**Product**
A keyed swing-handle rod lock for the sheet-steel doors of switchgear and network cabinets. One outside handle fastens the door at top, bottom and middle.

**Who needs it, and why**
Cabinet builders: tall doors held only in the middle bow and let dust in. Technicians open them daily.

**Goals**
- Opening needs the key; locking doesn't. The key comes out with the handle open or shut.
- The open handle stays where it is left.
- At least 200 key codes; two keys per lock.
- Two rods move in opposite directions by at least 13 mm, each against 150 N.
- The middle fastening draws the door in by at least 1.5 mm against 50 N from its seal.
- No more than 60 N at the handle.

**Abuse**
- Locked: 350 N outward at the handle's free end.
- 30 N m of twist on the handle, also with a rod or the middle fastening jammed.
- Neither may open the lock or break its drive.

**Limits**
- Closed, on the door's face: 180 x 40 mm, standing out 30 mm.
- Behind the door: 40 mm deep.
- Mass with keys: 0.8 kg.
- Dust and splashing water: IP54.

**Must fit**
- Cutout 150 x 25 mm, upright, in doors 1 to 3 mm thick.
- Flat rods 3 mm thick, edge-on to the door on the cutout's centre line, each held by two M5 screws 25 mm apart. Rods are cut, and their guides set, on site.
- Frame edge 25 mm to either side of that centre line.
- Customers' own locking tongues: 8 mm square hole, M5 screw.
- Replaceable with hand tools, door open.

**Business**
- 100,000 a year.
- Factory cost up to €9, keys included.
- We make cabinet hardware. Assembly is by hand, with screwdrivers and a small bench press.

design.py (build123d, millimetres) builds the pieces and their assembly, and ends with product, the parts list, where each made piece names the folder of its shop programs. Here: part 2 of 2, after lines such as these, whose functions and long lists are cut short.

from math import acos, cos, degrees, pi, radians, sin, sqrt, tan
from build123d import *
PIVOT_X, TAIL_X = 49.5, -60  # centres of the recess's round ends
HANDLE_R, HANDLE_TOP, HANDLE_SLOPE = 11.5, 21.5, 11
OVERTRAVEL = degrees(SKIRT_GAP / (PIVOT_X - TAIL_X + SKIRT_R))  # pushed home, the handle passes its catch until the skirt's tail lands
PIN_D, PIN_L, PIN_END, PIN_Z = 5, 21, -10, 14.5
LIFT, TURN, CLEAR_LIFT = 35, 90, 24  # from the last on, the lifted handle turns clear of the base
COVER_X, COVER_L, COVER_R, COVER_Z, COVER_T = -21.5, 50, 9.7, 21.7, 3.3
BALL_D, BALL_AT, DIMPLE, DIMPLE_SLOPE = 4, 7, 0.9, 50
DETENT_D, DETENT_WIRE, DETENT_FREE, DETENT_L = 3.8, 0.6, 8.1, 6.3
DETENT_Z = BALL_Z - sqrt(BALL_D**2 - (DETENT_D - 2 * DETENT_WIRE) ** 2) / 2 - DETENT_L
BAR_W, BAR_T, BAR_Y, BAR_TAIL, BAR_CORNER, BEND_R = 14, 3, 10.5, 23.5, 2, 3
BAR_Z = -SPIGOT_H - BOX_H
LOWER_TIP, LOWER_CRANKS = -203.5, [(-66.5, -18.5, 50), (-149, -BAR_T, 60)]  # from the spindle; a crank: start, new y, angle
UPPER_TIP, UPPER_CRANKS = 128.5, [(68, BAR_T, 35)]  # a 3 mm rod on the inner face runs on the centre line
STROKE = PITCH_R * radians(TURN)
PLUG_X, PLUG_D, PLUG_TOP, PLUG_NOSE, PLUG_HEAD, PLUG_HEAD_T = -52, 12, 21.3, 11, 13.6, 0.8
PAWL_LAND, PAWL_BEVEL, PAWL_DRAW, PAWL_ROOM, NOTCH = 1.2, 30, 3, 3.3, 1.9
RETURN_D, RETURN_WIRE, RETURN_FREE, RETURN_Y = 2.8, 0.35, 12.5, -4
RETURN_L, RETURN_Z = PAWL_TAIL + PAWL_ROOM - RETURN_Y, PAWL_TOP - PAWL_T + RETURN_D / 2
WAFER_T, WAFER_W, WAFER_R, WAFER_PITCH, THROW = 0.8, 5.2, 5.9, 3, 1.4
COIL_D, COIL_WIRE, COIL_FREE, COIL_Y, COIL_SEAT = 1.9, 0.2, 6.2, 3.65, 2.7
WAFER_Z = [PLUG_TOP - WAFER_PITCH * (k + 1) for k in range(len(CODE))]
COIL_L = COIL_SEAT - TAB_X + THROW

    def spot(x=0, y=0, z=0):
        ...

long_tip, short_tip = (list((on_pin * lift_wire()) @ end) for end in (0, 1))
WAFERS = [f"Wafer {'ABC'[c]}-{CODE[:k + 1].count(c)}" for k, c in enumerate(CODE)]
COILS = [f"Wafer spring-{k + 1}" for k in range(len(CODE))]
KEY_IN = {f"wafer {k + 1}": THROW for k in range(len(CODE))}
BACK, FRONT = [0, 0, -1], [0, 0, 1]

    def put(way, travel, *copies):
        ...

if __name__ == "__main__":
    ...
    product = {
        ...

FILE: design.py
        "joints": [
            {"name": "turn", "type": "hinge", "on": "frame", "moves": "spindle", "at": spot(PIVOT_X), "axis": FRONT,
             "range": [0, TURN], "after": {**KEY_IN, "key": TURN, "lift": LIFT}, "holds_by": ["Wave washer-1", "Shim-1"]},
            {"name": "lift", "type": "hinge", "on": "spindle", "moves": "handle", "at": spot(PIVOT_X, 0, PIN_Z), "axis": [0, 1, 0],
             "range": [-OVERTRAVEL, LIFT], "after": {**KEY_IN, "key": TURN}, "holds_by": ["Pawl-1", "Base-1"]},
            {"name": "cover", "type": "hinge", "on": "handle", "moves": "cover", "at": spot(COVER_X, 0, COVER_Z), "axis": FRONT,
             "holds_by": ["Detent ball-1", "Dust cover-1"]},
            {"name": "detent", "type": "slide", "on": "handle", "moves": "ball", "at": spot(COVER_X + BALL_AT, 0, COVER_Z), "axis": FRONT,
             "range": [-DIMPLE, 0]},
            {"name": "key", "type": "hinge", "on": "handle", "moves": "plug", "at": spot(PLUG_X), "axis": FRONT,
             "range": [0, TURN], "after": KEY_IN, "holds_by": [WAFERS[0], "Cylinder shell-1"]},  # all five wafers catch
            {"name": "pawl", "type": "slide", "on": "handle", "moves": "pawl", "at": spot(PLUG_X, 0, RETURN_Z), "axis": [0, 1, 0],
             "range": [0, PAWL_ROOM]},
            *[{"name": name, "type": "slide", "on": "plug", "moves": name, "at": spot(PLUG_X, 0, z), "axis": [1, 0, 0],
               "range": [0, 2 * THROW]} for name, z in zip(KEY_IN, WAFER_Z)],
            *[{"name": name, "type": "slide", "on": "frame", "moves": name, "at": spot(PIVOT_X, s * BAR_Y, BAR_Z), "axis": [-s, 0, 0],
               "range": [0, STROKE]} for name, s in (("upper bar", 1), ("lower bar", -1))],
        ],
        "stops": [*[{"joint": "turn", "at": end, "between": ["Spindle-1", "Base-1"]} for end in (0, TURN)],
                  {"joint": "lift", "at": -OVERTRAVEL, "between": ["Handle-1", "Base-1"]},
                  {"joint": "lift", "at": LIFT, "between": ["Handle-1", "Spindle-1"]},
                  *[{"joint": "key", "at": end, "between": ["Plug-1", "Cylinder shell-1"]} for end in (0, TURN)]],
        "couples": [{"follows": name.lower(), "drive": "turn", "ratio": STROKE / TURN, "between": [name + "-1", "Pinion-1"]}
                    for name in ("Upper bar", "Lower bar")],
        "followers": [{"joint": "detent", "between": ["Detent ball-1", "Dust cover-1"], "toward": 1},
                      {"joint": "pawl", "between": ["Pawl-1", "Plug-1", "Base-1"], "toward": -1}],
        "springs": [{"copy": "Detent spring-1", "from": ["handle", spot(COVER_X + BALL_AT, 0, DETENT_Z)],
                     "to": ["ball", spot(COVER_X + BALL_AT, 0, DETENT_Z + DETENT_L)]},
                    {"copy": "Lift spring-1", "from": ["spindle", short_tip], "to": ["handle", long_tip]},
                    {"copy": "Pawl spring-1", "from": ["handle", spot(PLUG_X, RETURN_Y + RETURN_L, RETURN_Z)],
                     "to": ["pawl", spot(PLUG_X, RETURN_Y, RETURN_Z)]},
                    *[{"copy": copy, "from": ["plug", spot(PLUG_X + COIL_SEAT, COIL_Y, z)],
                       "to": [name, spot(PLUG_X + COIL_SEAT - COIL_L, COIL_Y, z)]} for copy, name, z in zip(COILS, KEY_IN, WAFER_Z)]],
        "order": [
            {"group": "plug", "steps": [{"put": ["Plug-1"]}, put([-1, 0, 0], 12, *COILS), put([-1, 0, 0], 14, *WAFERS)]},
            {"group": "cylinder", "steps": [{"put": ["Cylinder shell-1"]}, put([0, -1, 0], 18, "Pawl spring-1"), put([0, -1, 0], 14, "Pawl-1"),
                                            put(FRONT, 34, "@plug")]},
            {"group": "spindle", "steps": [{"put": ["Spindle-1"]}, put(BACK, 32, "O-ring-1"), put(FRONT, 12, "Lift spring-1")]},
            {"group": "handle", "steps": [
                {"put": ["Handle-1"]}, put(BACK, 22, "@cylinder"), put([0, 1, 0], 24, "Shell screw-1"),
                put(FRONT, 10, "Detent spring-1"), put(FRONT, 5, "Detent ball-1"), put(FRONT, 12, "Dust cover-1"),
                put(BACK, 12, "Cover washer-1"), put(BACK, 18, "Cover screw-1"),
                put(BACK, 20, "@spindle"), put([0, 1, 0], 24, "Hinge pin-1")]},
            {"group": "gearbox", "steps": [{"put": ["Pinion-1"]}, put([0, 1, 0], 8, "Upper bar-1"), put([0, -1, 0], 8, "Lower bar-1"),
                                           put(FRONT, 12, "Gearbox case-1"), put(BACK, 14, "Gearbox lid-1"),
                                           put(BACK, 20, "Lid screw-1", "Lid screw-2")]},
            {"put": ["@handle"]}, {**put(BACK, 45, "Base-1"), "aside": {"Pawl-1": [0, PAWL_DRAW, 0]}},
            put(BACK, 28, "Wave washer-1"), put(BACK, 28, "Shim-1"), put([0, -1, 0], 30, "Clip-1"),
            put(BACK, 32, "Gasket-1"), put(BACK, 14, "Cap seal-1"),
            put(BACK, 20, "Lock cap-1"), put(BACK, 14, "Sealing washer-1"), put(BACK, 24, "Cap screw-1", "Cap screw-2"),
            put(BACK, 30, "@gearbox"), put(BACK, 28, "Gearbox screw-1", "Gearbox screw-2"),
            put(BACK, 6, "Cam-1"), put(BACK, 4, "Cam washer-1"), put(BACK, 4, "Lock washer-1"), put(BACK, 14, "Cam screw-1"),
            *[put(FRONT, 15, f"Key {part}-{k}") for k in (1, 2) for part in ("blade", "head")],
            {"put": ["Key ring-1"], "in_place": "threaded"},
        ],
        "show": [{"move": move, "seconds": seconds} for move, seconds in [
            ({"cover": 180}, 0.8), (KEY_IN, 0.2), ({"key": TURN}, 0.5), ({"lift": LIFT}, 0.5), ({"key": 0}, 0.3), (dict.fromkeys(KEY_IN, 0), 0.2),
            ({"cover": 0}, 0.6), ({"turn": TURN}, 1.3), ({"turn": 0}, 1.1), ({"lift": 0}, 1)]],
        "spec": {
            "size": [UPPER_TIP - LOWER_TIP, None, None], "grams": 700, "watts": 0,
            "mates": [["Upper bar-1", "M5"], ["Lower bar-1", "M5"]],
            "swap": {"pull": FRONT, "grip": "Base-1", "tools": True,  # with the door open and its rods unbolted
                     "undo": ["Cam screw-1", "Gearbox screw-1", "Gearbox screw-2", "Cap screw-1", "Cap screw-2"]},
            "work": [{"drive": "turn", "by": "hand", "out": name, "travel": 15, "newtons": 200} for name in ("upper bar", "lower bar")],
            "loads": [{"on": "Handle-1", "newtons": 400, "way": FRONT, "at": spot(PLUG_X, 0, HANDLE_TOP)},
                      {"joint": "turn", "newton_metres": 35}],
        },
        "stands": False,
        "mounted": ["Base-1"],
        "beside": ["Key blade-1", "Key blade-2", "Key head-1", "Key head-2", "Key ring-1"],
    }
